**Hand-over note: panel joinery, visit of this week**

They make kitchens and wardrobes in two shifts and need a CNC router and boring centre for panels. They run their machines themselves and pay for every repair, and their own fitters do the work. I expect 120 machines a year from this kind of customer.

- **Work:** chipboard and MDF, from fronts of 300 x 250 mm to boards of 2,800 x 1,220 mm, up to 40 mm thick. All four edges are routed and the face is bored at 32 mm pitch in one setting, with nothing clamped on the face. One part must come off without loosening the next.
- **Loading:** by hand from trolleys 920 mm high, along one long side, which must stay open. The table must match that height and carry 3,000 N. People lean on the front; allow 300 N.
- **Tools:** their HSK 63F holders, up to 4.5 kg, with the tip 125 mm below the spindle's face. At least eight on board.
- **Pace and accuracy:** rapid moves of 50 m/min along the board and 40 m/min across. Groove depth within 0.2 mm over the whole board.
- **Room:** 5.5 x 3.0 m for the machine and all that moves on it; guarding and loose units may stand outside. At most 4,200 kg in all.
- **Services:** 400 V three-phase, 22 kW; air at 7 bar; a 200 mm extraction hose from the ceiling. Fine dust everywhere.
- **Safety:** ISO 19085-3.
- **Price:** they will pay about €110,000, so we must build it for about €65,000.

Our works cuts, folds, welds, mills, turns, grinds and paints. Suppliers nearby cast iron and aluminium, forge, extrude, mould plastics and rubber, cut gears and make circuit boards.

# The design

**What a panel asks of the machine**

1. *Cutting force.* I choose a 7.5 kW spindle that gives 6 N m up to 12,000 rpm. On a 16 mm cutter that is 6 / 0.008 = 750 N sideways.
2. *Travel.* Routing round a 2,800 x 1,220 mm board needs the cutter's radius beyond each edge. I give X 3,100, Y 1,410 and Z 300 mm.

**Reaching over the table with no front leg**

3. *Layout.* A moving table 3.12 m long needs about 6.2 m of floor, and there are 5.5. A portal puts a leg and a guide along the loading side. So a column travels behind the bed and carries an arm over the table. The price is sag at the front.
4. *X guides.* Two size 35 rails lie one above the other on the bed's rear wall, 520 mm apart. With the head right forward, about 350 kg hangs 1.26 m from them: 350 x 9.81 x 1.26 = 4.3 kN m. The arm's overhang adds about 1.3, so each rail takes 5.6 / 0.52 = 10.8 kN, shared by two blocks. Starts and cutting add more, and I allow 10 kN a block.
5. *Arm.* A welded box 415 high and 210 wide, of 12 mm plate. As a plain cantilever of 1.33 m it bends about 0.04 mm under the head. Twist and the column's seating add more: I estimate 0.6 mm at the front and 0.1 mm at the rear, still to be tested. The finished machine therefore faces its own table, which cancels the sag.
6. *Bed.* A folded 8 mm skin over ribs, with a 12 mm rear wall. A cast bed needs thicker walls and a costly pattern. If it were half as heavy again as these 1,750 kg, deck included, it would add some 875 kg to a 3,700 kg machine and break the limit.
7. *Head plates.* Carriage, cheeks and slides are milled aluminium, because their weight hangs at the arm's end.

**Force on each axis**

8. *X.* A 32 mm screw over 3.1 m whirls near 640 rpm, while 50 m/min on a 32 mm lead needs 1,560. So I use a rack and a 32-tooth, module 2 pinion. The 7 N m servo through 10:1 gives 7 x 10 x 0.94 / 0.032 = 2,050 N, against 750 N of cutting. The 6,100 N peak puts 195 N m on a reducer rated for 200.
9. *Y.* The travel is short enough for a 32 x 32 ball screw: it turns at 1,406 rpm and whirls near 2,500. A 4.8 N m servo through a 2:1 belt gives 1,650 N; the 4,900 N peak compares with a screw rated at 23.7 kN.
10. *Z.* The slide and its load weigh about 120 kg, or 1.2 kN. A 3.8 N m servo on a 10 mm lead gives 2,150 N. Its 5 N m brake holds 5 x 2π / 0.01 = 3.1 kN.
11. *Air axes.* The drill unit weighs about 45 kg (440 N); its cylinder lifts 980 N and locks at both ends. The dust shroud has 120 N for about 5 kg. The magazine's feed has 480 N, each drill 370 N and each stop 170 N.

**Tools, drills and dust**

12. *Magazine.* Ten acetal forks on a disc travel with the head, so a change needs no trip to the table's end. With 30 kg on a 180 mm radius the inertia is about 1 kg m², which 22 N m turns easily.
13. *Drills.* Eleven quills at 32 mm pitch form an L, seven along X and five along Y, sharing the corner. The block drops 200 mm, so the cutter clears the board while boring.
14. *Hood.* 2 mm sheet, 6 mm polycarbonate panes and PVC curtains in two overlapping layers that end 10 mm above the table. A 200 mm duct takes the extraction hose.

**Holding large boards and small fronts**

15. *Table.* Cups on beams must be moved for each part, so I use a flat vacuum grid with grooves every 40 mm. A front of 300 x 250 mm covers a corded field of at least 240 x 200 mm: 80 kPa x 0.048 m² x 0.3 friction = 1,150 N, against 750 N.
16. *Three plates.* One plate would weigh about 280 kg. Three of 1,040 x 1,240 x 30 mm weigh about 95 kg each, and the owner can replace one and face it in place.
17. *Two zones.* A divided manifold and two valves release the left plate apart from the other two. Pop-up stops place the longer work. One pump at the bed's right end feeds the right valve, and a hose links the left one to it. At the pump's full 250 m³/h I estimate that the line takes 3 of the 80 kPa, which leaves the small front 1,110 N.
18. *Front frame.* Two 30 mm square rails with 3 mm walls keep people and trolleys out from under the table. They are no step, but people will use them as one, so they must carry 1,000 N. Unsupported over 3,980 mm, that would bring about 430 MPa; two middle posts bring it to 150 MPa. Rails of 20 mm with 2 mm walls would see 500 MPa between the same posts.

**Power, air and cables**

19. The cabinet rides on two box tubes from the bed, so it can stay wired when the bed is moved. Its 300 kg puts about 29 MPa in them.
20. Lines to the head run behind the bed, through the X chain, up the column, along the arm and through the Y chain. The thickest cable in the chains is 16 mm and bends at nearly 200 mm, twelve times its diameter.
21. Four stop buttons, the hood door's switch, floor mats and a fence gate share a two-channel stop circuit. The vacuum stays on through a stop.

**Making 120 a year**

- Bed, column and arm: mostly laser-cut S355, welded, annealed and straightened. Guide seats are left 0.5 mm proud, then ground and drilled.
- Covers and cabinet: laser-cut and folded DC01, with clinch nuts where sheet is too thin to tap. No press tools.
- Head plates and housings: milled 6061, with bearing seats bored.
- Table plates: routed aluminium, left bare for facing.
- Collars, sockets and spacers: turned. Front tubes: sawn.
- Pedestal base: sand-cast iron, for a low, heavy foot.
- Panes and tool forks: routed plastic sheet. Curtains: die-cut PVC. Output board: from a circuit-board supplier.
- Bought: guides, screws, rack, reducer, servos, spindle, boring head, cylinders, chains, controls and vacuum pump. The owner's fitters can order most of these by rating.

**Assembly and repair**

1. Weld, anneal, grind and paint the bed; level it on eight feet.
2. Fit the vacuum valves, table and stops, then X rails, blocks, rack and buffers.
3. Hang the column and arm; set the pinion's mesh by the drive plate's slots.
4. Fit the Y drive and carriage, then the Z drive, spindle, drills, magazine and hood.
5. Fit the cable chains and front frame; set the cabinet on its tubes; run cables and hoses.
6. Connect the pump. On site, lay mats, fence and the ramp over the pedestal's cable, test the stops and face the table.

A hatch reaches the screws of the one upper guide block inside the column, and a pump greases the X, Y and Z blocks and both ball nuts.

**Check against the note**

The model below still lacks six changes asked for here: a magazine that carries eight of the heaviest tools, a deeper Z stroke, closer front stops and covers for rack, rails and ball screws, which hold up its release, and a third vacuum zone and more X and Y travel for boring, which are the buyer's choice.

- Routing 2,800 x 1,220 mm on four edges: met with cutters up to 16 mm, with nothing to spare: at the board's left and front edges they stand at the end of their travel. A larger cutter has to trim more off there. The spindle's axis stops level with the side stop, 80 mm short of the table's left edge; no board lies on that strip.
- Boring: partly missed. The quills start 51 mm from the left edge and end 36.5 mm from the rear edge of the largest board; holes nearer to these edges need a drill in the spindle. Ask the buyer if that is too slow; X and Y would then need more travel.
- 40 mm thickness: met; the raised drill bits stay 50 mm above the table at full depth.
- Small fronts: holding force to be tested on porous board. The front stops stand 501 and 844 mm apart, so a 300 mm front meets only one and isn't squared; each zone needs a closer pair. Separate release: met between zones, not within one. The buyer must say whether that is enough; a third zone costs a divider, a valve with its hose, and three more stops.
- Height 920 mm: met. Open front: met. There is no leg or guide. Vacuum tubes at the front would stand 360 mm out from the apron at shin height, where trolleys pass and people can trip, so the connection and the pump are at the bed's right end. The control pedestal stands left of the cabinet, off the mats and 1.5 m from the hood's reach. Its cable lies on the floor there, under a rubber ramp that comes with the machine.
- 3,000 N: to be tested. Spread over the table, it brings about 430 N to each of seven brackets. Most of these stand on the bed's 8 mm skin between its ribs and reach forward from there, so the table's front edge will give a little, which also counts against groove depth. I must work out how much, and put ribs under the brackets if needed.
- Leaning, 300 N: rails and posts met, with 45 MPa in a rail and at most 16 MPa in a post, of S235's 235; apron sheet to be tested. A person's 1,000 N on a rail: met, with 150 MPa in the rail. At a middle post it hangs 261 mm from the bed and brings about 30 MPa to the post's stay.
- Tools: HSK 63F met. How well a fork grips 4.5 kg at full acceleration must still be worked out. There are ten places, but the magazine carries 30 kg in all, so eight of the heaviest are missed. Its feed, leg and index drive must be made to carry 8 x 4.5 = 36 kg; any weight they gain adds to the sag.
- Rapids: 60 and 45 m/min, met at 2,984 and 2,812 of the motors' 3,000 rpm.
- Groove depth: to be tested after facing. Z ends with the tip at 1,245 - 125 - 200 = 920 mm, level with the uncut table; it must reach lower by what facing takes off.
- Floor: about 5.0 x 2.65 m, with the X chain's bend at its right end, met. Mass: about 3,700 kg, met without mats, fence and ramp; these must be weighed, and have 500 kg left.
- Services: air met at 6 bar, extraction with a 200 mm duct. Power is open: the motors' ratings add up to 19.6 kW, and drills and spindle don't cut together, but 18.1 kW at the shafts and 0.5 kW at 24 V leave 3.4 kW for losses, which I have yet to add up.
- Fine dust: not shown. Guide blocks have wipers, and the cabinet seals and filters, but rack, rails and ball screws lie open; their covers must be settled before release.
- Two shifts: the life of guides and screws is still to be calculated, peak starts included.
- ISO 19085-3: to be tested, with mats and fence in place.
- Cost: not costed; it must be priced against the €65,000 before release. Welded plate, the rack, folded covers and bought units serve it.
- End of X travel: met. A full-speed impact brings 510 J. The limit switch trips 3 mm after the buffer is touched, too late to count on, and a motor still pushing at its peak adds up to 305 J. An M33 buffer takes 620 J, too little for 510 + 305 = 815 J; the M45 buffers take 1,360 J in the same 50 mm. Spread evenly, 815 J press with 815 / 0.05 = 16.3 kN. I allow 25 kN, which brings about 100 MPa to a stop block and, by estimate, 200 MPa to the bed's wall at the block, of S355's 355. The striker's four screws take 110 MPa in shear and, as it tips, about 140 in tension; class 8.8 yields at 640.

design.py (build123d, millimetres) builds the pieces and their assembly, and ends with product, the parts list, where each made piece names the folder of its shop programs. Its other words: bodies: what moves as one, the first standing still; joins: how the copies of a body hold; joints: a tree, each at 0 in the pose drawn; loops: pins that close a linkage; couples: gears, screws, belts and cables; cables: drawn only; order: each copy with the way it comes from, and how far; show: about six seconds of the product at work; carries: the load of its use; yearly: how many are made in a year; spec: the ratings, loads, sizes and flows of such a product; drives: what moves each axis; tools: tool points with their payload. Part 1 of 6:

FILE: design.py
"""Cantilever CNC router and boring centre: bed and vacuum table, travelling column and arm, hooded head, cabinet, pedestal and pump."""

import math
from contextlib import contextmanager

from build123d import *


# ---------------------------------------------------------------- frames and patterns
# A facing is a piece's x and z in the machine. The four upright ones keep the piece's y upward.
UP, DOWN = ((1, 0, 0), (0, 0, 1)), ((1, 0, 0), (0, 0, -1))
FRONT, BACK = ((1, 0, 0), (0, -1, 0)), ((-1, 0, 0), (0, 1, 0))
RIGHT, LEFT = ((0, 1, 0), (1, 0, 0)), ((0, -1, 0), (-1, 0, 0))
LOW = (Align.CENTER, Align.CENTER, Align.MIN)
CUT = Mode.SUBTRACT
SIDES = (-1, 1)
ORIGIN = [(0, 0)]
FLIP = Rot(0, 180, 0)


def at(x, y, z, facing=UP, turn=0):
    return Plane((x, y, z), *facing).location * Rot(0, 0, turn)


def grid(dx, dy, nx=2, ny=2, x=0, y=0):
    return [(x + dx * (i - (nx - 1) / 2), y + dy * (j - (ny - 1) / 2)) for i in range(nx) for j in range(ny)]


def row(pitch, count, x=0, y=0):
    return grid(pitch, 0, count, 1, x, y)


def column(pitch, count, x=0, y=0):
    return grid(0, pitch, 1, count, x, y)


def polar(d, angles):
    return [(d / 2 * math.cos(math.radians(a)), d / 2 * math.sin(math.radians(a))) for a in angles]


def spots(seats, points, z=0):
    """The points of a pattern on one seat, or on each of several."""
    return [seat * Pos(*p, z) for seat in (seats if isinstance(seats, list) else [seats]) for p in points]


def beside(path, by):
    """The line that runs `by` to the left of a path."""
    ways = [(Vector(b) - Vector(a)).normalized() for a, b in zip(path, path[1:])]
    lefts = [Vector(-w.Y, w.X) for w in ways]
    mitres = [(a + b) / (1 + a.dot(b)) for a, b in zip(lefts[:1] + lefts, lefts + lefts[-1:])]
    return [(p[0] + m.X * by, p[1] + m.Y * by) for p, m in zip(path, mitres)]


# ---------------------------------------------------------------- features
def box(x0, x1, y0, y1, z0, z1, mode=Mode.ADD):
    with Locations(((x0 + x1) / 2, (y0 + y1) / 2, (z0 + z1) / 2)):
        Box(abs(x1 - x0), abs(y1 - y0), abs(z1 - z0), mode=mode)


def slab(w, h, z0, z1, points=ORIGIN, r=0, mode=Mode.ADD, on=Location()):
    """Rectangles with corners of radius r, from z0 to z1."""
    with BuildSketch(Plane(on * Pos(0, 0, z0))) as outline:
        with Locations(*points):
            RectangleRounded(w, h, r) if r else Rectangle(w, h)
    extrude(outline.sketch, amount=z1 - z0, dir=Plane(on).z_dir, mode=mode)


def rod(d, z0, z1, points=ORIGIN, mode=Mode.ADD, on=Location()):
    with Locations(*spots(on, points, min(z0, z1))):
        Cylinder(d / 2, abs(z1 - z0), align=LOW, mode=mode)


def bore(d, z0, z1, points=ORIGIN, on=Location()):
    rod(d, z0, z1, points, CUT, on)


def prism(corners, z0, z1, radii=None, mode=Mode.ADD, on=Location()):
    """A polygon from z0 to z1; radii rounds the corners that it numbers."""
    with BuildSketch(Plane(on * Pos(0, 0, z0))) as outline:
        Polygon(*corners, align=None)
        for k, r in (radii or {}).items():
            fillet(outline.vertices().sort_by_distance((*corners[k], 0))[0], r)
    extrude(outline.sketch, amount=z1 - z0, dir=Plane(on).z_dir, mode=mode)


def turned(profile, mode=Mode.ADD):
    """A profile of (diameter, z) revolved about z."""
    with BuildSketch(Plane.XZ) as half:
        Polygon(*[(d / 2, z) for d, z in profile], align=None)
    revolve(half.sketch, Axis.Z, mode=mode)


def folded(path, t, z0, z1, r=None, on=Location()):
    """Sheet of thickness t that lies left of a path, bent at an inside radius r."""
    r, inner, radii = r or t, beside(path, t), {}
    for k, (a, b, c) in enumerate(zip(path, path[1:], path[2:]), 1):
        turns_left = (Vector(b) - Vector(a)).cross(Vector(c) - Vector(b)).Z > 0
        radii[k], radii[2 * len(path) - 1 - k] = (r + t, r) if turns_left else (r, r + t)
    prism(path + inner[::-1], z0, z1, radii, on=on)


def pan(w, h, deep, t):
    """A sheet on z = 0 with four flanges folded upward, and open corners."""
    for across, along, facing in ((w, h, FRONT), (h, w, RIGHT)):
        flat = along / 2 - 2 * t
        folded([(-across / 2, deep), (-across / 2, 0), (across / 2, 0), (across / 2, deep)], t, -flat, flat, on=at(0, 0, 0, facing))


def box_tube(w, h, wall, length):
    slab(w, h, 0, length, r=2 * wall)
    slab(w - 2 * wall, h - 2 * wall, 0, length, r=wall, mode=CUT)


# ---------------------------------------------------------------- screwed and pinned joints
CAP, BUTTON = "ISO4762", "ISO7380"
PITCH = {3: 0.5, 4: 0.7, 5: 0.8, 6: 1, 8: 1.25, 10: 1.5, 12: 1.75, 20: 2.5}
CLEARANCE = {3: 3.4, 4: 4.5, 5: 5.5, 6: 6.6, 8: 9, 10: 11, 12: 13.5}
COUNTERBORE = {4: 8.5, 5: 10.5, 6: 11, 8: 15, 10: 18}
CLINCH_HOLE = {5: 6.4, 6: 8.7}  # for self-clinching nuts
DOWELS = {"Dowel": (8, 20), "Long dowel": (8, 28), "Small dowel": (4, 12)}  # ISO 2338
DOWEL_FIT = 0.02  # a dowel's hole is reamed so much under size where it is pressed in, and over size where it slips in


class Screws:
    """A set of screws. Each seat lies on the parting face with z toward the head; grip is what they clamp, sunk their counterbore."""

    def __init__(self, seats, d, length, grip, sunk=0, kind=CAP):
        self.seats, self.d, self.length, self.grip, self.sunk, self.kind = seats, d, length, grip, sunk, kind
        self.name = f"{'Cap' if kind == CAP else 'Button'} screw M{d}x{length}"
        self.deep = math.ceil(length - grip + sunk + 2 * PITCH[d])

    def seen(self, own):
        return [own.inverse() * seat for seat in self.seats]

    def clear(self, own):
        """Clearance holes and counterbores in the piece that lies at `own`."""
        bore(CLEARANCE[self.d], 0, self.grip, on=self.seen(own))
        if self.sunk:
            bore(COUNTERBORE[self.d], self.grip - self.sunk, self.grip, on=self.seen(own))

    def tap(self, own, deep=None):
        bore(self.d, -(deep or self.deep), 0, on=self.seen(own))

    def clinch(self, own, t):
        """Holes for clinch nuts, where the sheet is too thin to tap."""
        bore(CLINCH_HOLE[self.d], -t, 0, on=self.seen(own))

    def threads(self, own):
        return [thread(self.d, seat.position, (seat * Pos(0, 0, -self.deep)).position) for seat in self.seen(own)]


def thread(d, start, end, pitch=None, male=False):
    return {"male": male, "d": d, "pitch": pitch or PITCH[d], "from": list(start), "to": list(end)}


class Clamp(Screws):
    """The screw across the slit of each clamping hub; a hub's seat lies on the shaft's axis, level with the screw."""

    def __init__(self, hubs, shaft):
        super().__init__([hub * at(shaft / 2 + 5, 0, 0, FRONT) for hub in hubs], 5, 16, 30, 24)

    def slit(self, own, wide):
        for seat in self.seen(own):
            slab(40, wide, -0.75, 0.75, [(10, 0)], mode=CUT, on=seat)
        self.clear(own)
        self.tap(own)


class Dowels:
    """A set of pins. Each is pressed `sunk` into the piece under its seat, and slips into the piece above, or stands beside it as a datum."""

    def __init__(self, seats, name="Dowel", sunk=None):
        self.seats, self.name, (self.d, self.length) = seats, name, DOWELS[name]
        self.sunk = sunk or self.length / 2

    def tight(self, own, deep=None, pointed=False):
        """pointed: the hole ends in the point of its drill."""
        seats, r = [own.inverse() * seat for seat in self.seats], (self.d - DOWEL_FIT) / 2
        bore(2 * r, -(deep or self.sunk), 0, on=seats)
        if pointed:
            with Locations(*[seat * Pos(0, 0, -self.sunk) * FLIP for seat in seats]):
                Cone(r, 0, 0.6 * r, align=LOW, mode=CUT)

    def free(self, own):
        bore(self.d + DOWEL_FIT, 0, self.length - self.sunk + 2, on=[own.inverse() * seat for seat in self.seats])


# ---------------------------------------------------------------- axes
X_RANGE, Y_RANGE, Z_RANGE = (-2690, 410), (-840, 570), (-200, 100)
DRILL_STROKE, QUILL_STROKE, SHROUD_STROKE, MAGAZINE_STROKE, PIN_STROKE = 200, 60, 125, 250, 40
SPINDLE_X, HEAD_Y, NOSE_Z, TOOL_LENGTH = 1210, 800, 1245, 125  # the cutter reaches the table's face, and both side stops
GRIND = 0.5  # taken off each guide seat once its weldment has been annealed, and straightened to within 0.3
SHEET = 2  # all covers


class Guide:
    """A profile rail and its block, to ISO 12090 sizes."""

    def __init__(self, rail, pitch, screw, block, holes, length):
        (self.rail_w, self.rail_h), self.pitch, (self.screw, self.sink) = rail, pitch, screw
        (self.block_l, self.block_w, self.h), (hole_x, hole_y, self.deep), self.length = block, holes, length
        self.rail_holes, self.block_holes = row(pitch, int((length - 16) // pitch) + 1), grid(hole_x, hole_y)

    def screws(self, rails, length):
        return Screws(spots(rails, self.rail_holes), self.screw, length, self.rail_h, self.sink)

    def datum(self, rails, count, name, proud):
        """A row of pins that each rail is pushed against while it is screwed down; the blocks pass over them."""
        d, length = DOWELS[name]
        return Dowels(spots(rails, row((self.length - 80) / (count - 1), count, y=-(self.rail_w + d) / 2)), name, length - proud)

    def threads(self):
        return [thread(self.screw, (*p, self.h), (*p, self.h - self.deep)) for p in self.block_holes]


X_GUIDE = Guide((34, 29), 80, (8, 12), (112, 70, 55), (50, 50, 12), 3920)  # size 35
Y_GUIDE = Guide((23, 22), 60, (6, 9), (84, 48, 40), (35, 35, 8), 1840)  # size 25
Z_GUIDE = Guide((23, 22), 60, (6, 9), (84, 48, 40), (35, 35, 8), 640)  # size 25
DRILL_GUIDE = Guide((20, 17.5), 60, (5, 8.5), (78, 44, 30), (36, 32, 7), 560)  # size 20

# ---------------------------------------------------------------- bed
BED_X, BED_L, BED_REAR, BED_TOP = 320, 3980, 1200, 745
FLOOR_Z, FLOOR_T, FLOOR_Y = 70, 10, (210, 1600)  # its rear strip carries the X chain
BED_Z = FLOOR_Z + FLOOR_T
SILL_Y, SILL_TOP, SLOPE_Y = 230, 270, (450, 1060)
SHELL_T, SHELL_R, RIB_T, WALL_T = 8, 20, 8, 12
SHELL_PATH = [(BED_REAR, BED_TOP), (SLOPE_Y[1], BED_TOP), (SLOPE_Y[0], SILL_TOP), (SILL_Y, SILL_TOP), (SILL_Y, BED_Z)]
RIB_PITCH, RIBS = 450, 7
FOOT_X, FOOT_Y, FOOT_THREAD, BOSS_H = (608, 1825), (290, 1130), 20, 25
POCKET_W, POCKET_H = 160, 75
HAND_HOLE_Z = 250  # in the rear wall, for a socket wrench on each rear foot
BED = at(BED_X, 0, 0)
BED_ENDS = [BED_X + s * BED_L / 2 for s in SIDES]
BED_FLOOR = at(BED_X, 0, FLOOR_Z)
END_RIBS = [at(BED_ENDS[0], 0, 0, RIGHT), at(BED_ENDS[1] - RIB_T, 0, 0, RIGHT)]
FEET = [(s * x, y) for s in SIDES for x in FOOT_X for y in FOOT_Y]

VALVE_X = 1027  # the two vacuum valves, from the bed's middle
TUBE_X, TUBE_Y, TUBE_Z, TUBE_D, TUBE_WALL = (2230, 2520), 980, 420, 90, 5  # the vacuum connection, through the bed's right end
SOCKET_D, SOCKET_L, SOCKET_BORE, SOCKET_LIP = 110, 130, 66, 30
CHECK_VALVE_X, CHECK_VALVE_L = TUBE_X[1] - 10, 60  # sunk in the socket
COLLAR_D, COLLAR_L, TAIL_L, TAIL_FLANGE, HOSE_D = 120, 70, 50, 8, 50

STRIP_W, STRIP_T = 60, 20 - GRIND  # ground seats on the rear wall
X_SEAT, X_RAIL_X, X_RAIL_Z, X_BLOCK_SPAN = BED_REAR + STRIP_T, 350, (165, 685), 540
X_RAILS = [at(X_RAIL_X, X_SEAT, z, BACK) for z in X_RAIL_Z]
X_RAIL_SCREWS = X_GUIDE.screws(X_RAILS, 30)
X_RAIL_PINS = X_GUIDE.datum(X_RAILS, 9, "Dowel", 6)
MODULE, PINION_TEETH, RACK_TEETH, RACK_W, RACK_Z = 2, 32, 512, 24, 520  # RACK_Z: pitch line
PINION_R, RACK_L, RACK_HOLE_Y = MODULE * PINION_TEETH / 2, RACK_TEETH * MODULE * math.pi, 13
SADDLE_X, PINION_X = 1510, 1430
RACK = at(PINION_X - 181 * MODULE * math.pi, X_SEAT, RACK_Z, BACK)
RACK_SCREWS = Screws(spots(RACK, row(125, 26, y=RACK_HOLE_Y)), 6, 30, RACK_W, 7)
STOP_Z, STOP_T, STOP_W, STOP_H, STOP_HOLE, STRIKER_L = 330, 25, 60, 75, 30, 80
BUFFER_D, BUFFER_NUT, BUFFER_L, BUFFER_STROKE, BUFFER_GAP = 45, 55, 87, 50, 2  # each takes 1360 J; 900 kg at 1 m/s and the motor's rotor bring 510, and a motor still pushing 305
STOP_REACH = STRIKER_L / 2 + BUFFER_GAP + BUFFER_L  # from the saddle's middle to a stop block, at the end of the range
X_STOPS = [at(SADDLE_X + reach + s * STOP_REACH, BED_REAR + STOP_HOLE, STOP_Z, ((0, 1, 0), (-s, 0, 0))) for reach, s in zip(X_RANGE, SIDES)]

# ---------------------------------------------------------------- table
TABLE_TOP, TABLE_T, TABLE_Y, FIELD_L, FIELD_W, FIELDS = 920, 30, 590, 1040, 1240, 3
GRID_PITCH, GROOVE, PORT_PITCH = 40, 6, 120
GROOVES = (FIELD_L // GRID_PITCH, FIELD_W // GRID_PITCH - 1)
PORT_COUNT, PORT_SEAT, PORT_DEEP, PORT_D = (8, 10), 12.5, 13, 8.5
PORTS = grid(PORT_PITCH, PORT_PITCH, *PORT_COUNT)
CHANNEL_W, CHANNEL_DEEP, FEED_W = 22, 6, 60  # vacuum ways in the underside
SEAL_L, SEAL_W, SEAL_R, SEAL_GROOVE, SEAL_DEEP = 1000, 1170, 20, 5, 3  # for 4 mm cord
RING_BORE, RING_CORD, RING_SEAT, RING_DEEP = 12, 2.5, 17.2, 1.9  # an O-ring round each screw, as these lie inside the cord
DECK_TOP, DECK_T, DECK_L, DECK_FRONT = TABLE_TOP - TABLE_T, 8, 3100, -8
DECK_Z = DECK_TOP - DECK_T
BRACKET_PITCH, BRACKETS, BRACKET_T, BRACKET_NOSE, BRACKET_HEEL = 510, 7, 10, 790, 760
MANIFOLD_Y, MANIFOLD_W, MANIFOLD_H, MANIFOLD_T = 850, 120, 60, 4
MANIFOLD_X, MANIFOLD_L = BRACKET_PITCH / 2, (BRACKETS - 2) * BRACKET_PITCH - BRACKET_T  # from the second bracket to the last, which close its ends
DIVIDER = at(-(FIELD_L + DECK_T) / 2, MANIFOLD_Y, DECK_Z, RIGHT)  # makes two vacuum zones: the left plate, and the other two
TABLE_PLATES = spots(at(0, TABLE_Y, DECK_TOP), row(FIELD_L, FIELDS))
TABLE_HOLES = [(x, s * y) for x, _ in row(240, 4) for y in (160, 560) for s in SIDES]
TABLE_SCREWS = Screws(spots(TABLE_PLATES, TABLE_HOLES), 8, 25, TABLE_T, 13)
DECK = at(0, 0, DECK_Z)
MANIFOLD_TAILS = spots(at(BED_X, MANIFOLD_Y, DECK_Z - MANIFOLD_H, DOWN), row(2 * VALVE_X, 2))
VACUUM_VALVE_W, VACUUM_VALVE_L = 110, 170  # one on each tail
VACUUM_LINK = at(0, 95, 87, BACK)  # on a valve: its second inlet, for the hose that lets one pump serve both zones
VACUUM_CLAMPS = [Clamp([tail * Pos(0, 0, TAIL_FLANGE + 12) * Rot(0, 0, 180)], HOSE_D) for tail in MANIFOLD_TAILS]
FRONT_BAR = at(0, DECK_FRONT + DECK_T, BRACKET_NOSE, FRONT)

# ---------------------------------------------------------------- apron and front frame
APRON_Y, APRON_TOP, APRON_FOOT, APRON_END, APRON_SEAM = -60, 895, 705, 1545, -200
APRON_HEM = [(APRON_Y, APRON_FOOT), (-20, 675)]
LEDGE_TOP, LEDGE_REAR = 760, 150
NOTCH_X, NOTCH_W, NOTCH_Z = (-1466, -965, -137, 707), 76, 765
CONTROL_Z, PANEL_HOLE = 740, 22.3  # IEC 60947 operators
APRON_CONTROLS = {"Emergency stop": (-1272, 1272), "Push button": (-1036, -426, 440, 1040), "Selector switch": (-814, -763, 775, 827), "Air coupling": (-921, 610, 930)}
APRON_GAP = DECK_FRONT - APRON_Y - SHEET
APRON_SCREWS = Screws([at(x, DECK_FRONT, 835, FRONT) for x in (-1350, -750, -300, 50, 850, 1400)], 6, 60, APRON_GAP + SHEET, kind=BUTTON)
PIN_D, PIN_OUT, SIDE_STOP_X = 16, 32, -440
FENCE_PIN = at(0, 0, PIN_OUT, BACK)  # on a stop, z up its pin
FENCE_STOPS = [at(x, DECK_FRONT, NOTCH_Z + 5, FRONT) for x in NOTCH_X]
SIDE_STOPS = [at(plate.position.X + SIDE_STOP_X, DECK_FRONT + DECK_T, NOTCH_Z - 2, BACK) for plate in TABLE_PLATES[:2]]  # one for each zone, behind the front bar
SIDE_STOP_HOLE, SIDE_STOP_D, STOP_RING_BORE, STOP_RING_SEAT = (SIDE_STOP_X, DECK_FRONT + DECK_T + PIN_OUT - TABLE_Y), 17.5, 20, 25.2  # through a table plate, between its grooves
STOPS = {f"stop {k}": seat for k, seat in enumerate(SIDE_STOPS + FENCE_STOPS, 1)}
FENCE_SCREWS = {name: Screws(spots(seat, row(48, 2, y=65)), 6, 20, 44, 31) for name, seat in STOPS.items()}
POST_W, POST_Y, POST_Z = 70, -45, (63, 764)
CHEEK_T, CHEEK_REAR, CHEEK_TAB = 4, 210, 330
RAIL_W, RAIL_T, RAIL_Y, RAIL_Z, UPRIGHT_X = 30, 3, -31, (285, 590), (275, 965, 1665)  # a person may step on a rail
PROP_X, PROP_W, PROP_T, PROP_Z, PROP_STAY_H = 605, 80, 25, (175, 630), 40
PROP_FRONT = RAIL_Y + RAIL_W / 2
CHEEKS = [at(BED_ENDS[0] - CHEEK_T, 0, 0, RIGHT), at(BED_ENDS[1], 0, 0, RIGHT)]
CHEEK_SCREWS = Screws([at(x, y, z, f) for x, f in zip(BED_ENDS, (LEFT, RIGHT)) for y in (265, 305) for z in (110, 225)], 8, 16, CHEEK_T)
PROPS = [at(BED_X + s * PROP_X, PROP_FRONT + PROP_T / 2, PROP_Z[0]) for s in SIDES]
RAIL_CLAMPS = [at(BED_X + s * PROP_X, PROP_FRONT, z, FRONT) for s in SIDES for z in RAIL_Z]
CLAMP_T = 36
CLAMP_SCREWS = Screws(spots(RAIL_CLAMPS, column(48, 2)), 6, 40, CLAMP_T, 7)

# ---------------------------------------------------------------- column and arm
PLATE_T, SADDLE_T, SADDLE_ENDS, SADDLE_Z = 12, 25 - GRIND, (1170, 1940), (115, 735)
SADDLE_Y = X_SEAT + X_GUIDE.h
SADDLE_BACK = SADDLE_Y + SADDLE_T
SADDLE = at(SADDLE_X, SADDLE_Y, 0, BACK)
X_BLOCKS = [at(SADDLE_X + s * X_BLOCK_SPAN / 2, X_SEAT, z, BACK) for z in X_RAIL_Z for s in SIDES]
X_BLOCK_SCREWS = Screws(spots(X_BLOCKS, X_GUIDE.block_holes, X_GUIDE.h), 8, 35, SADDLE_T)
SADDLE_PINS = Dowels([at(block.position.X, SADDLE_Y, X_RAIL_Z[1] + (X_GUIDE.block_w + DOWELS["Dowel"][0]) / 2, FRONT) for block in X_BLOCKS[2:]])  # the column hangs by these on the upper blocks
STRIKER = at(SADDLE_X, SADDLE_Y, STOP_Z, FRONT)
STRIKER_SCREWS = Screws(spots(STRIKER * FLIP, grid(50, 30)), 10, 45, SADDLE_T)
Y_SEAT, BAR_W, BAR_T, Y_RAIL_Y, Y_RAIL_SPAN = 1680, 50, 40 - GRIND, 670, 310
ARM_X, ARM_Y, ARM_Z = (Y_SEAT + BAR_T, 1930), (-262, 1640), (1245, 1660)
ARM_W, ARM_H, ARM_L = ARM_X[1] - ARM_X[0], ARM_Z[1] - ARM_Z[0], ARM_Y[1] - ARM_Y[0] - 2 * PLATE_T
ARM_MID_X, ARM_MID_Y, ARM_MID_Z = sum(ARM_X) / 2, sum(ARM_Y) / 2, sum(ARM_Z) / 2
ARM_RIB_Y = (250, 850, 1290)
COLUMN_X, COLUMN_Z = (ARM_X[0], 1920), 215  # its box reaches down to the lower blocks
SADDLE_RIB_Z = (COLUMN_Z, 590)
COLUMN_W, COLUMN_MID = COLUMN_X[1] - COLUMN_X[0], sum(COLUMN_X) / 2
COLUMN_DEEP = ARM_Y[1] - PLATE_T - SADDLE_BACK
COLUMN_BACK = at(COLUMN_MID, ARM_Y[1] - PLATE_T, COLUMN_Z, BACK)
HATCH = at(COLUMN_MID, ARM_Y[1], 685, BACK)
HATCH_SCREWS = Screws(spots(HATCH, grid(150, 200)), 5, 10, SHEET, kind=BUTTON)
ARM_WEB = at(ARM_X[0] + PLATE_T, ARM_MID_Y, ARM_MID_Z, LEFT)
ARM_ROOF = at(ARM_MID_X, ARM_MID_Y, ARM_Z[1] - PLATE_T)
ARM_NOSE = at(ARM_MID_X, ARM_Y[0] + PLATE_T, ARM_MID_Z, FRONT)
ARM_TAIL = at(ARM_MID_X, ARM_Y[1] - PLATE_T, ARM_MID_Z, BACK)
LIFTING_LUG = at(ARM_X[1] - 55, ARM_Y[1] - 50, ARM_Z[1], BACK)
ARM_CAP, CAP_T, CAP_X, CAP_LUG = at(ARM_MID_X, ARM_Y[0], ARM_MID_Z, FRONT), 8, (1690, 1938), (1630, 95)
CAP_SCREWS = Screws(spots(ARM_CAP, grid(130, 330)), 8, 20, CAP_T, kind=BUTTON)
Y_RAILS = [at(Y_SEAT, Y_RAIL_Y, ARM_MID_Z + s * Y_RAIL_SPAN / 2, LEFT) for s in SIDES]
Y_RAIL_SCREWS = Y_GUIDE.screws(Y_RAILS, 25)
Y_RAIL_PINS = Y_GUIDE.datum(Y_RAILS, 5, "Dowel", 4)

# X drive
DRIVE_PLATE_T, REDUCER_NOSE, REDUCER_L, REDUCER_RATIO = 16, 80, 150, 10
X_DRIVE_PLATE = at(PINION_X, SADDLE_BACK, RACK_Z - PINION_R, BACK)
X_DRIVE_SCREWS = Screws(spots(X_DRIVE_PLATE, grid(210, 130)), 10, 35, DRIVE_PLATE_T)
REDUCER = X_DRIVE_PLATE * Pos(0, 0, DRIVE_PLATE_T)
REDUCER_SCREWS = Screws(spots(REDUCER, polar(152, (0, 90, 180, 270))), 8, 25, 12)
PINION_Z = X_SEAT + 2 - SADDLE_BACK - DRIVE_PLATE_T  # the pinion's front face, from the reducer's flange
BIG_SERVO, SMALL_SERVO = (130, 110, 145, 22, 50), (100, 95, 115, 19, 40)  # IEC 60072: flange, spigot, bolt circle, shaft and its length
SERVO_FLANGE_T, CORNERS = 12, (45, 135, 225, 315)
X_SERVO = REDUCER * Pos(0, 0, REDUCER_L) * FLIP
X_CLAMP = Clamp([REDUCER * Pos(0, 0, REDUCER_L - 16) * Rot(0, 0, 180)], BIG_SERVO[3])
PINION_GUARD = at(PINION_X, SADDLE_Y, RACK_Z - PINION_R, FRONT)
PINION_GUARD_SCREWS = Screws(spots(PINION_GUARD, row(130, 2)), 5, 10, SHEET, kind=BUTTON)
X_SERVO_SCREWS = Screws(spots(X_SERVO * FLIP, polar(BIG_SERVO[2], CORNERS)), 8, 25, SERVO_FLANGE_T)

# Y drive
Y_SCREW_X, Y_SCREW_D, Y_LEAD, Y_SHOULDERS, Y_NUT_Y = 1678, 32, 32, (45, 1593), 975
Y_BEARING, Z_BEARING, Z_FLOATING = (25, 52, 15), (20, 47, 14), (20, 42, 12)  # 7205, 7204 and 6004
Y_NUT = (58, 56, 92, 15, 68, polar(74, (30, 150, 210, 330)))  # body and its length, flange, its thickness and flats, holes
Z_NUT = (40, 73, 62, 12, 48, polar(51, (0, 45, 135, 180, 225, 315)))
LIP, COVER_T, SPACER_L, LOCK_NUT_L, RING_L = 10, 8, 10, 12, 20
Y_ENDS = [at(Y_SCREW_X, y, ARM_MID_Z, f, t) for y, f, t in zip(Y_SHOULDERS, (FRONT, BACK), (90, -90))]  # z outward, y away from the web
THRUST_T, NIP, FLOAT = 2.5, 0.5, 1  # a ring clamps a screw's fixed bearings, and holds their cover NIP off its seat; the front pair of Y can float this far each way
Y_POCKET, BEARING_PAD_T = 2 * Y_BEARING[2] + THRUST_T - NIP, 6 - GRIND
Y_END_H, Y_END_TOP, Y_END_L = ARM_X[0] - BEARING_PAD_T - Y_SCREW_X, 35, LIP + Y_POCKET
Y_HOUSINGS = [Y_ENDS[0] * Pos(0, 0, -FLOAT), Y_ENDS[1]]
BEARING_PADS = [end * at(0, -Y_END_H - BEARING_PAD_T, Y_END_L / 2 - LIP, BACK) for end in Y_HOUSINGS]
Y_END_SCREWS = Screws(spots(BEARING_PADS, row(104, 2)), 10, 70, BEARING_PAD_T + Y_END_H + Y_END_TOP, 17.5)
Y_END_DOWELS = Dowels(spots(BEARING_PADS, row(72, 2)), "Long dowel", 9)
Y_COVERS = [end * Pos(0, 0, Y_POCKET + gap) for end, gap in zip(Y_HOUSINGS, (0, NIP))]
Y_COVER_SCREWS = Screws(spots(Y_COVERS, grid(52, 52)), 5, 16, COVER_T)
BELT_PITCH, BELT_W, BELT_TEETH, PULLEY_TEETH, PULLEY_Y = 5, 25, 106, (60, 30), 1675  # HTD 5M
PULLEY_R = [n * BELT_PITCH / (2 * math.pi) for n in PULLEY_TEETH]
BELT_FREE = (BELT_TEETH - sum(PULLEY_TEETH) / 2) * BELT_PITCH
BELT_CENTRES = (BELT_FREE + math.sqrt(BELT_FREE**2 - 8 * (PULLEY_R[0] - PULLEY_R[1]) ** 2)) / 4
BELT_SLANT = math.asin((PULLEY_R[0] - PULLEY_R[1]) / BELT_CENTRES)
BELT_RUN = BELT_CENTRES * math.cos(BELT_SLANT)
Y_BELT = at(Y_SCREW_X, PULLEY_Y, ARM_MID_Z, FRONT)
PULLEYS, HUB_L = [Y_BELT, Y_BELT * Pos(BELT_CENTRES, 0, 0)], 14
PULLEY_CLAMPS = [Clamp([seat * Pos(0, 0, BELT_W / 2 + 8) * Rot(0, 0, 180)], d) for seat, d in zip(PULLEYS, (20, BIG_SERVO[3]))]
PULLEY_KEY, KEY_L = at(Y_SCREW_X + 6.5, PULLEY_Y, ARM_MID_Z, RIGHT), 22  # on the floor of its seat in the screw's end
Y_MOTOR_PLATE = at(Y_SCREW_X + BELT_CENTRES, ARM_Y[1], ARM_MID_Z, BACK)
Y_PLATE_SCREWS = Screws(spots(Y_MOTOR_PLATE, grid(120, 190)), 8, 25, PLATE_T)
Y_SERVO_SCREWS = Screws(spots(Y_MOTOR_PLATE * FLIP, polar(BIG_SERVO[2], CORNERS)), 8, 25, SERVO_FLANGE_T)
GUARD_X, GUARD_H, GUARD_DEEP = (1620, ARM_X[1]), 260, 64
BELT_SHIELD = at(sum(GUARD_X) / 2, ARM_Y[1], ARM_MID_Z, BACK)
BELT_GUARD = BELT_SHIELD * Pos(0, 0, SHEET)
GUARD_SCREWS = Screws([at(x, ARM_Y[1], ARM_MID_Z + s * (GUARD_H / 2 + 16), BACK) for x in (1760, 1890) for s in SIDES], 5, 12, 2 * SHEET, kind=BUTTON)

# ---------------------------------------------------------------- carriage and Z axis
CARRIAGE_T, CARRIAGE_W, CARRIAGE_Z, Y_BLOCK_SPAN, Y_HOUSING_W = 30, 400, (1250, 2150), 310, 120
CARRIAGE_BACK = Y_SEAT - Y_GUIDE.h
CARRIAGE_FACE = CARRIAGE_BACK - CARRIAGE_T
CARRIAGE = at(CARRIAGE_BACK, HEAD_Y, CARRIAGE_Z[0], LEFT)
Y_BLOCKS = [at(Y_SEAT, HEAD_Y + s * Y_BLOCK_SPAN / 2, rail.position.Z, LEFT) for rail in Y_RAILS for s in SIDES]
Y_BLOCK_SCREWS = Screws(spots(Y_BLOCKS, Y_GUIDE.block_holes, Y_GUIDE.h), 6, 25, CARRIAGE_T, 11)
Y_NUT_SEAT = at(Y_SCREW_X, Y_NUT_Y, ARM_MID_Z, BACK, 90)  # y toward the web
Y_NUT_SCREWS = Screws(spots(Y_NUT_SEAT, Y_NUT[5]), 8, 30, Y_NUT[3])
Y_HOUSING_FOOT = at(CARRIAGE_BACK, Y_NUT_Y - Y_NUT[1] / 2, ARM_MID_Z, LEFT)
Y_HOUSING_SCREWS = Screws(spots(Y_HOUSING_FOOT, grid(32, 96)), 8, 35, CARRIAGE_T, 10)
Z_CHEEK_T, Z_CHEEK_DEEP, Z_CHEEK_Z, Z_RAIL_SPAN, Z_BLOCK_Z = 40, 120, (1390, 2050), 190, (1660, 1880)
Z_SEAT, Z_MID = CARRIAGE_FACE - Z_CHEEK_DEEP, sum(Z_CHEEK_Z) / 2
Z_RAIL_Y = [HEAD_Y + s * Z_RAIL_SPAN / 2 for s in SIDES]
Z_CHEEKS = [at(Z_SEAT + Z_CHEEK_DEEP / 2, y + Z_CHEEK_T / 2, Z_MID, FRONT) for y in Z_RAIL_Y]
Z_CHEEK_FEET = [at(CARRIAGE_FACE, y, Z_MID, RIGHT) for y in Z_RAIL_Y]
Z_CHEEK_SCREWS = Screws(spots(Z_CHEEK_FEET, column(140, 5)), 10, 35, CARRIAGE_T, 12)
Z_CHEEK_DOWELS = Dowels(spots(Z_CHEEK_FEET, column(420, 2)))
Z_RAILS = [at(Z_SEAT, y, Z_MID, LEFT, 90) for y in Z_RAIL_Y]
Z_RAIL_SCREWS = Z_GUIDE.screws(Z_RAILS, 25)
Z_RAIL_PINS = Z_GUIDE.datum(Z_RAILS, 3, "Small dowel", 4)
Z_BLOCKS = [at(Z_SEAT, y, z, LEFT, 90) for y in Z_RAIL_Y for z in Z_BLOCK_Z]
Z_SCREW_D, Z_LEAD, Z_NUT_Z, Z_HOUSING_L = 25, 10, 1909, 60
Z_TOP_T, Z_FOOT_T, STOOL_W, STOOL_L, STOOL_H, COUPLING_D, COUPLING_L = 40, 25, 104, 160, 95, 56, 60
Z_TOP, Z_FOOT = at(Z_SEAT, HEAD_Y, Z_CHEEK_Z[1]), at(Z_SEAT, HEAD_Y, Z_CHEEK_Z[0], DOWN)
Z_END_HOLES = grid(70, Z_RAIL_SPAN, x=Z_CHEEK_DEEP / 2)
Z_TOP_SCREWS = Screws(spots(Z_TOP, Z_END_HOLES), 8, 45, Z_TOP_T, 10)
Z_FOOT_SCREWS = Screws(spots(Z_FOOT, Z_END_HOLES), 8, 30, Z_FOOT_T, 10)
STOOL = Z_TOP * Pos(0, 0, Z_TOP_T)
STOOL_SCREWS = Screws(spots(STOOL, grid(60, 134)), 8, 80, STOOL_H, 30)
Z_CAP, Z_CAP_D, Z_POCKET = STOOL * Pos(0, 0, NIP), 72, 2 * Z_BEARING[2] + THRUST_T - NIP  # the cap's spigot clamps the bearings, and its rim centres the stool
Z_CAP_SCREWS = Screws(spots(Z_CAP, polar(60, CORNERS)), 5, 20, COVER_T)
COUPLING = STOOL * Pos(0, 0, 26)
COUPLING_CLAMPS = Clamp([COUPLING * Pos(0, 0, z) * Rot(0, 0, -90) for z in (11, COUPLING_L - 11)], SMALL_SERVO[3])
Z_SHOULDER = STOOL * Pos(0, 0, -Z_POCKET)
Z_THREAD_L = Z_SHOULDER.position.Z - Z_CHEEK_Z[0] + 8
Z_SERVO = STOOL * Pos(0, 0, STOOL_H) * FLIP
Z_SERVO_SCREWS = Screws(spots(Z_SERVO * FLIP, polar(SMALL_SERVO[2], CORNERS)), 8, 30, SERVO_FLANGE_T)
SLIDE_T, SLIDE_W, SLIDE_Z = 30, 250, (1430, 1930)
SLIDE_BACK = Z_SEAT - Z_GUIDE.h
SLIDE_FACE, SLIDE_FRONT = SLIDE_BACK - SLIDE_T, HEAD_Y - SLIDE_W / 2
SLIDE = at(SLIDE_BACK, HEAD_Y, SLIDE_Z[0], LEFT)
Z_BLOCK_SCREWS = Screws(spots(Z_BLOCKS, Z_GUIDE.block_holes, Z_GUIDE.h), 6, 25, SLIDE_T, 11)
Z_NUT_SEAT = at(Z_SEAT, HEAD_Y, Z_NUT_Z, UP, -90)  # y toward the carriage
Z_NUT_SCREWS = Screws(spots(Z_NUT_SEAT, Z_NUT[5]), 6, 25, Z_NUT[3])
Z_HOUSING_SCREWS = Screws(spots(at(SLIDE_BACK, HEAD_Y, Z_NUT_Z - Z_HOUSING_L / 2, LEFT), grid(64, 32)), 8, 35, SLIDE_T, 10)

# ---------------------------------------------------------------- spindle, shroud, drill block and magazine
SPINDLE, NOSE_D, NOSE_L, SPINDLE_W, SPINDLE_L = at(SPINDLE_X, HEAD_Y, NOSE_Z), 100, 175, 140, 380
HSK_FLANGE, HSK_SHANK, HSK_SHANK_L, HSK_GROOVE, HSK_GROOVE_Z = 63, 38, 25, 55, 18  # HSK 63F, DIN 69893-6
HSK_ROOT_W, HSK_APEX, HSK_FLANK = 3.75, 51.3, math.radians(30)  # its gripper groove: a V of 60 degrees, whose flanks would meet at this diameter
FOOT_T, FOOT_W, FOOT_L, FOOT_Z, SPINDLE_CHEEK_T = 30, 176, 310, 1600, 30  # the spindle's foot, and the two cheeks that carry it
SPINDLE_FOOT, CHEEK_FOOT = at(SPINDLE_X + SPINDLE_W / 2 + FOOT_T, HEAD_Y, FOOT_Z, LEFT), at(SLIDE_FACE, HEAD_Y, FOOT_Z, LEFT)
SPINDLE_CHEEK_DEEP = SLIDE_FACE - SPINDLE_FOOT.position.X
SPINDLE_CHEEKS = [at(SLIDE_FACE - SPINDLE_CHEEK_DEEP / 2, HEAD_Y + s * FOOT_W / 2, FOOT_Z, ((1, 0, 0), (0, -s, 0))) for s in SIDES]
SPINDLE_CHEEK_SCREWS = Screws(spots(CHEEK_FOOT, grid(FOOT_W - SPINDLE_CHEEK_T, 135, 2, 3)), 8, 45, SPINDLE_CHEEK_DEEP, SPINDLE_CHEEK_DEEP - 25)
SPINDLE_CHEEK_DOWELS = Dowels(spots(CHEEK_FOOT, grid(FOOT_W - SPINDLE_CHEEK_T, 210)))
SPINDLE_SCREWS = Screws(spots(SPINDLE_FOOT, grid(FOOT_W - 20, 70, 2, 4)), 8, 45, FOOT_T)
SPINDLE_DOWELS = Dowels(spots(SPINDLE_FOOT, [(s * (10 - FOOT_W / 2), s * 70) for s in SIDES]))
DRILL_X, GUIDE_T, GUIDE_W, GUIDE_Z, DRILL_RAIL_SPAN, DRILL_BLOCK_Z = 1365, 20, 170, (1380, 2040), 80, (1640, 1900)
GUIDE_FACE = SLIDE_FRONT - GUIDE_T
GUIDE_PLATE = at(DRILL_X, SLIDE_FRONT, GUIDE_Z[0], FRONT)
GUIDE_EDGE = at(SLIDE_BACK - SLIDE_T / 2, SLIDE_FRONT, 1655, FRONT)
GUIDE_SCREWS, GUIDE_DOWELS = Screws(spots(GUIDE_EDGE, column(130, 4)), 8, 25, GUIDE_T, 9), Dowels(spots(GUIDE_EDGE, column(260, 2)))
DRILL_RAILS = [at(DRILL_X + s * DRILL_RAIL_SPAN / 2, GUIDE_FACE, 1670, FRONT, 90) for s in SIDES]
DRILL_RAIL_SCREWS = DRILL_GUIDE.screws(DRILL_RAILS, 20)
DRILL_RAIL_PINS = DRILL_GUIDE.datum(DRILL_RAILS, 2, "Small dowel", 3)
DRILL_BLOCKS = [at(rail.position.X, GUIDE_FACE, z, FRONT, 90) for rail in DRILL_RAILS for z in DRILL_BLOCK_Z]
DRILL_SLIDE_T, DRILL_SLIDE_W, ROD_SHOULDER, ROD_THREAD_L = 25, 150, 37, 24
DRILL_SLIDE = at(DRILL_X, GUIDE_FACE - DRILL_GUIDE.h, GUIDE_Z[0], FRONT)
DRILL_BLOCK_SCREWS = Screws(spots(DRILL_BLOCKS, DRILL_GUIDE.block_holes, DRILL_GUIDE.h), 5, 20, DRILL_SLIDE_T, 10)
LIFT_BRACKET = at(DRILL_X, DRILL_SLIDE.position.Y - DRILL_SLIDE_T / 2, GUIDE_Z[1])
LIFT_BRACKET_SCREWS = Screws(spots(at(DRILL_X, SLIDE_FRONT - GUIDE_T / 2, GUIDE_Z[1]), row(50, 3)), 8, 25, GUIDE_T, 9)
LIFT_CYLINDER = LIFT_BRACKET * Pos(0, 0, GUIDE_T) * FLIP
LIFT_BORE, LIFT_W, LIFT_SPIGOT, LIFT_L = 50, 64, 40, 106 + DRILL_STROKE  # ISO 15552
LIFT_SCREWS = Screws(spots(LIFT_CYLINDER, grid(46.5, 46.5)), 8, 25, GUIDE_T, 9)
LIFT_CAPS, LIFT_PORT = (-17, 17 - LIFT_L), -LIFT_W / 2 - 25  # each end cap has a lock on one side, and a check valve on the other
GEAR_CASE_W, GEAR_CASE_DEEP, GEAR_CASE_Z, QUILL_D, QUILL_PITCH = 236, 165, (1250, 1495), 24, 32
GEAR_CASE = at(DRILL_X, DRILL_SLIDE.position.Y - DRILL_SLIDE_T - GEAR_CASE_DEEP / 2, GEAR_CASE_Z[0])
GEAR_CASE_SCREWS = Screws(spots(DRILL_SLIDE, grid(100, 66, y=55), DRILL_SLIDE_T), 8, 50, GEAR_CASE_DEEP, 130)
QUILLS = row(QUILL_PITCH, 7, y=2 * QUILL_PITCH) + column(QUILL_PITCH, 4, 3 * QUILL_PITCH, -QUILL_PITCH / 2)  # the long row lies at the rear
DRILL_PORT, DRILL_HOSE_D = (-195, 0), 150
SHROUD_Z, SHROUD_X, SHROUD_L, SHROUD_W, SHROUD_H, BRUSH_L = 1285, 1215, 410, 240, 50, 130
SHROUD = at(SHROUD_X, HEAD_Y, SHROUD_Z, DOWN)
SHROUD_PORT, SHROUD_HOSE_D = (-140, -35), 100
SHROUD_CYLINDER_W, SHROUD_CYLINDER_T, SHROUD_CYLINDER_Z = 92, 36, (SHROUD_STROKE + 14, SHROUD_STROKE + 174)
SHROUD_CYLINDER = at(DRILL_X, SLIDE_FRONT + SHROUD_CYLINDER_T / 2, SHROUD_Z)
SHROUD_CYLINDER_SCREWS = Screws(spots(at(DRILL_X, SLIDE_FRONT, 1490, BACK), grid(34, 120)), 6, 40, SHROUD_CYLINDER_T, 10)
SHROUD_SCREWS = Screws(spots(SHROUD_CYLINDER * FLIP, row(30, 2, y=5)), 6, 10, SHEET, kind=BUTTON)
BRUSH_SCREWS = Screws([SHROUD * at(s * (SHROUD_L / 2 - SHEET), y, 34, f) for s, f in zip(SIDES, (LEFT, RIGHT)) for y in (-70, 70)], 5, 10, SHEET, kind=BUTTON)
TOOLS, TOOL_CIRCLE, CHANGE_Z, WASHER_T = 10, 360, 1280, 1.6  # the nose stands at CHANGE_Z to change tools
DISC_Y, DISC_D, DISC_T, FORK_T, HUB_D, HUB_H = HEAD_Y + TOOL_CIRCLE / 2 + MAGAZINE_STROKE, 290, 12, 6, 70, 44
FORK_LIP, FORK_SEAT, FORK_MOUTH = 1.8, HSK_GROOVE + 0.2, HSK_GROOVE - 1.6  # FORK_LIP: from the fork's underside to the middle of the groove
DISC = at(SPINDLE_X, DISC_Y, CHANGE_Z - HSK_GROOVE_Z - FORK_LIP + FORK_T)
FORKS = [DISC * Rot(0, 0, -90 + 360 * k / TOOLS) * Pos(TOOL_CIRCLE / 2, 0, -FORK_T) for k in range(TOOLS)]
FORK_SCREWS = Screws([fork * at(-55, s * 14, FORK_T, DOWN) for fork in FORKS for s in SIDES], 6, 20, FORK_T + WASHER_T)
FORK_DOWELS = Dowels([fork * at(-43, s * 19, FORK_T, DOWN) for fork in FORKS for s in SIDES], "Small dowel")
HUB = DISC * Pos(0, 0, DISC_T)
HUB_SCREWS = Screws(spots(HUB * FLIP, polar(48, CORNERS)), 6, 25, DISC_T)
HUB_DOWELS = Dowels(spots(HUB * FLIP, column(48, 2)), "Small dowel")
HUB_END_SCREW = Screws([HUB * FLIP], 8, 30, DISC_T)
INDEX_SHAFT, KEY_W, KEY_TOP, LEG_T, FEED_T, FEED_L = 22, 6, 13.8, 30, 70, 440  # key: DIN 6885
MAGAZINE_SHELF = at(SPINDLE_X, DISC_Y, 1325)
INDEXER = MAGAZINE_SHELF * Pos(0, 0, LEG_T)
INDEXER_SCREWS = Screws(spots(INDEXER, grid(70, 70)), 6, 25, 10)
MAGAZINE_BEAM = at(CARRIAGE_FACE, 925, ARM_MID_Z, LEFT)
BEAM_SCREWS, BEAM_DOWELS = Screws(spots(MAGAZINE_BEAM, grid(36, 150, x=-41)), 8, 40, LEG_T, 9), Dowels(spots(MAGAZINE_BEAM, column(90, 2, -63)))
FEED = at(CARRIAGE_FACE - LEG_T, 1150, ARM_MID_Z, LEFT)
FEED_SCREWS, FEED_DOWELS = Screws(spots(FEED, grid(FEED_L - 24, 70)), 8, 50, 55, 20), Dowels(spots(FEED, row(FEED_L - 24, 2)))
MAGAZINE_LEG = at(CARRIAGE_FACE - LEG_T - FEED_T, DISC_Y + 40, ARM_MID_Z, LEFT)
LEG_SCREWS, LEG_DOWELS = Screws(spots(MAGAZINE_LEG, grid(100, 70)), 8, 30, LEG_T, 13.5), Dowels(spots(MAGAZINE_LEG, row(100, 2)))
LEG_EDGE = at(MAGAZINE_LEG.position.X - LEG_T / 2, DISC_Y, INDEXER.position.Z, DOWN)
SHELF_SCREWS, SHELF_DOWELS = Screws(spots(LEG_EDGE, column(32, 3)), 8, 40, LEG_T, 9), Dowels(spots(LEG_EDGE, column(32, 2)))
FEED_PARKED = FEED.position.Y - MAGAZINE_LEG.position.Y

# a magnetic switch at each end of these strokes, and under each sunk stop; its lead leaves along its y
SENSOR_T = 6
SENSORS = {
    "Lift cylinder": [LIFT_CYLINDER * at(0, LIFT_W / 2 - 2, -50 - DRILL_STROKE * (s > 0), BACK, -90) for s in SIDES],
    "Shroud cylinder": [SHROUD_CYLINDER * at(-SHROUD_CYLINDER_W / 2, 9 * s, SHROUD_CYLINDER_Z[0] + 15 + SHROUD_STROKE * (s > 0), LEFT) for s in SIDES],
    "Feed cylinder": [FEED * at(FEED_PARKED + MAGAZINE_STROKE * (s > 0), 55, 44 + 6 * s, BACK, 90) for s in SIDES],
    **{name: [seat * at(35, 30, 22, RIGHT, 90)] for name, seat in STOPS.items()},
}
SENSOR_SCREWS = {name: Screws(seats, 3, 10, SENSOR_T) for name, seats in SENSORS.items()}

# ---------------------------------------------------------------- hood, duct, junction box and chains
HOOD_X, HOOD_Y, HOOD_Z, BAND_TOP, HOOD_SEAM, LAP = (975, CARRIAGE_FACE + SHEET), (245, 1470), (1165, 1955), 2155, 1075, 25
HOOD, HOOD_W = at(HOOD_X[0], HOOD_Y[0], HOOD_Z[0]), HOOD_X[1] - HOOD_X[0]  # origin: left front corner at the lower edge
HOOD_H, HOOD_DEEP, BAND_H, SEAM_Y = HOOD_Z[1] - HOOD_Z[0], HOOD_Y[1] - HOOD_Y[0], BAND_TOP - HOOD_Z[0], HOOD_SEAM - HOOD_Y[0]
FACET_FOOT, FACET_TOP, HOOD_R = (67, 145), 155, 8  # the facet's width and depth at the lower edge, its width at the top
FACET_CORNERS = [Vector(FACET_FOOT[0], 0, 0), Vector(0, FACET_FOOT[1], 0), Vector(FACET_TOP, 0, BAND_H), Vector(0, FACET_FOOT[1] * FACET_TOP / FACET_FOOT[0], BAND_H)]
FACET = Plane(FACET_CORNERS[0], FACET_CORNERS[0] - FACET_CORNERS[1], (FACET_CORNERS[0] - FACET_CORNERS[1]).cross(FACET_CORNERS[2] - FACET_CORNERS[0]))
WINDOW_Z, WINDOW_RIGHT, WINDOW_MARGIN, PANE_T, PANE_LAP = (105, 585), 525, 30, 6, 28
PERFORATION, PERFORATION_PITCH, PERFORATIONS = 12, 24, (16, 6)
HOOD_SCREW_Z = (1320, 1680, 1920)
HOOD_FRONT_SCREWS = Screws([at(1628, HEAD_Y - CARRIAGE_W / 2, z, FRONT) for z in HOOD_SCREW_Z], 6, 16, SHEET, kind=BUTTON)
HOOD_REAR_SCREWS = Screws([at(1628, HEAD_Y + CARRIAGE_W / 2, z, BACK) for z in HOOD_SCREW_Z], 6, 16, SHEET, kind=BUTTON)
STAY_W, STAY_LAP, STAY_OUT, STAY_Z = 30, 80, 345, (1341, 1880)  # bars that carry the hood out from the carriage
HOOD_STAYS = [[at(CARRIAGE_FACE, HEAD_Y + s * CARRIAGE_W / 2, z, LEFT, 90 + 90 * s) for z in STAY_Z] for s in SIDES]
STAY_SCREWS = Screws(spots(sum(HOOD_STAYS, []), row(45, 2, -42.5)), 8, 45, STAY_W)
HOOD_SIDE_SCREWS = [Screws([seat * FLIP for seat in spots(stays, row(140, 2, 250))], 6, 16, SHEET, kind=BUTTON) for stays in HOOD_STAYS]
SEAM_SCREWS = Screws(spots(HOOD * at(SHEET, SEAM_Y - LAP / 2, HOOD_H / 2, LEFT), column(300, 3)), 5, 8, SHEET, kind=BUTTON)
BAND_Z = HOOD_H - LAP / 2
BAND_SCREWS = Screws(spots(HOOD * at(390, SHEET, BAND_Z, FRONT), row(400, 2)) + spots(HOOD * at(SHEET, 570, BAND_Z, LEFT), row(380, 2)) + [HOOD * at(HOOD_W - SHEET, 250, BAND_Z, RIGHT)], 5, 8, SHEET, kind=BUTTON)
FRONT_PANE, FACET_PANE = HOOD * at(0, SHEET + PANE_T, 0, FRONT), HOOD * FACET.location * Pos(0, 0, -SHEET - PANE_T)
PANE_ROWS = (WINDOW_Z[0] - PANE_LAP / 2, WINDOW_Z[1] + PANE_LAP / 2)
PANE_SCREWS = Screws(spots(FRONT_PANE, [(x, z) for x in (160, 345, 530) for z in PANE_ROWS]), 5, 16, SHEET + PANE_T, kind=BUTTON)
FACET_SCREWS = Screws(spots(FACET_PANE, [(-30, PANE_ROWS[0] - 1), (-115, PANE_ROWS[0] - 1), (-30, PANE_ROWS[1] + 5), (-220, PANE_ROWS[1] + 5)]), 5, 16, SHEET + PANE_T, kind=BUTTON)
SKIRT_T, SKIRT_FRAME_Z, CURTAIN_Z, STRIP_PITCH, SLIT = 3, (-45, 35), (-235, -10), 30, 3
CURTAIN_T = 2 * SHEET  # two layers; the strips of the inner one cover the slits of the outer
SKIRT_FRONT = [(SHEET, SEAM_Y - LAP - 5), (SHEET, 160), (76, SHEET), (HOOD_W - SHEET, SHEET), (HOOD_W - SHEET, SEAM_Y - LAP - 5)]
SKIRT_REAR = [(HOOD_W - SHEET, SEAM_Y - LAP), (HOOD_W - SHEET, HOOD_DEEP - SHEET), (2 * SHEET, HOOD_DEEP - SHEET), (2 * SHEET, SEAM_Y - LAP)]
HOOD_ROOF_SIZE = (HOOD_W - 3 * SHEET, HOOD_DEEP - SHEET - SEAM_Y + LAP)  # braces the left wall against the stays, and covers the magazine
HOOD_ROOF = HOOD * at(2 * SHEET + HOOD_ROOF_SIZE[0] / 2, SEAM_Y - LAP + HOOD_ROOF_SIZE[1] / 2, HOOD_H, DOWN)
HINGE_D, LOCK_REACH = 10, 26  # LOCK_REACH: from a lock to the edge that its tongue catches

HOOD_DOOR_Y, HOOD_DOOR_Z, DOOR_LAP = (1130, 1430), (1215, 1625), 12  # the opening through which tools are loaded
HOOD_DOOR = at(HOOD_X[0] + SHEET, sum(HOOD_DOOR_Y) / 2, sum(HOOD_DOOR_Z) / 2, LEFT)
HOOD_HINGES = [at(HOOD_X[0] + SHEET + HINGE_D / 2, HOOD_Y[1] + HINGE_D / 2, z) for _, z in column(260, 2, y=HOOD_DOOR.position.Z)]
HOOD_LOCK = at(HOOD_X[0], HOOD_DOOR_Y[0] + LOCK_REACH, HOOD_DOOR.position.Z, LEFT)
DOOR_SWITCH = at(HOOD_X[0] + 2 * SHEET, HOOD_DOOR_Y[0] - 20, HOOD_DOOR.position.Z, RIGHT)  # the lock's tongue closes over it
DOOR_SWITCH_SCREWS = Screws(spots(DOOR_SWITCH * FLIP, column(60, 2, 7)), 5, 10, SHEET, kind=BUTTON)


def along(path, pitch, z, end, between=False):
    """Seats on the straights of a path, about `pitch` apart and `end` from its corners, with z to the right of it; or those halfway between them."""
    seats = []
    for a, b in zip(path, path[1:]):
        run, middle = Vector(b) - Vector(a), (Vector(a) + Vector(b)) / 2
        gaps = round((run.length - 2 * end) / pitch)
        seats += spots(at(middle.X, middle.Y, z, (run, (run.Y, -run.X, 0))), row((run.length - 2 * end) / max(gaps, 1), gaps if between else gaps + 1))
    return seats


SKIRT_SCREWS = [Screws([HOOD * seat for seat in along(beside(path, SKIRT_T + CURTAIN_T), 300, -27, 45)], 5, 12, SKIRT_T + CURTAIN_T, kind=BUTTON) for path in (SKIRT_FRONT, SKIRT_REAR)]
DUCT_X, DUCT_D, DUCT_TOP, DUCT_BRACKET_T = 1162, 200, 2620, 8
DUCT = at(DUCT_X, HEAD_Y, STOOL.position.Z + 14)
DUCT_SCREWS = Screws(spots(DUCT, polar(226, (0, 90, 180, 270))), 6, 12, 4)
DUCT_BRACKET_SCREWS = Screws(spots(Z_TOP * at(-STOOL_W / 2, 0, 14, LEFT), row(70, 2)), 8, 20, DUCT_BRACKET_T)
BRANCHES = [DUCT * Pos(0, 0, 440) * Rot(145, 0, 0), DUCT * Pos(0, 0, 370) * Rot(0, 0, 208) * Rot(140, 0, 0)]  # z along each branch
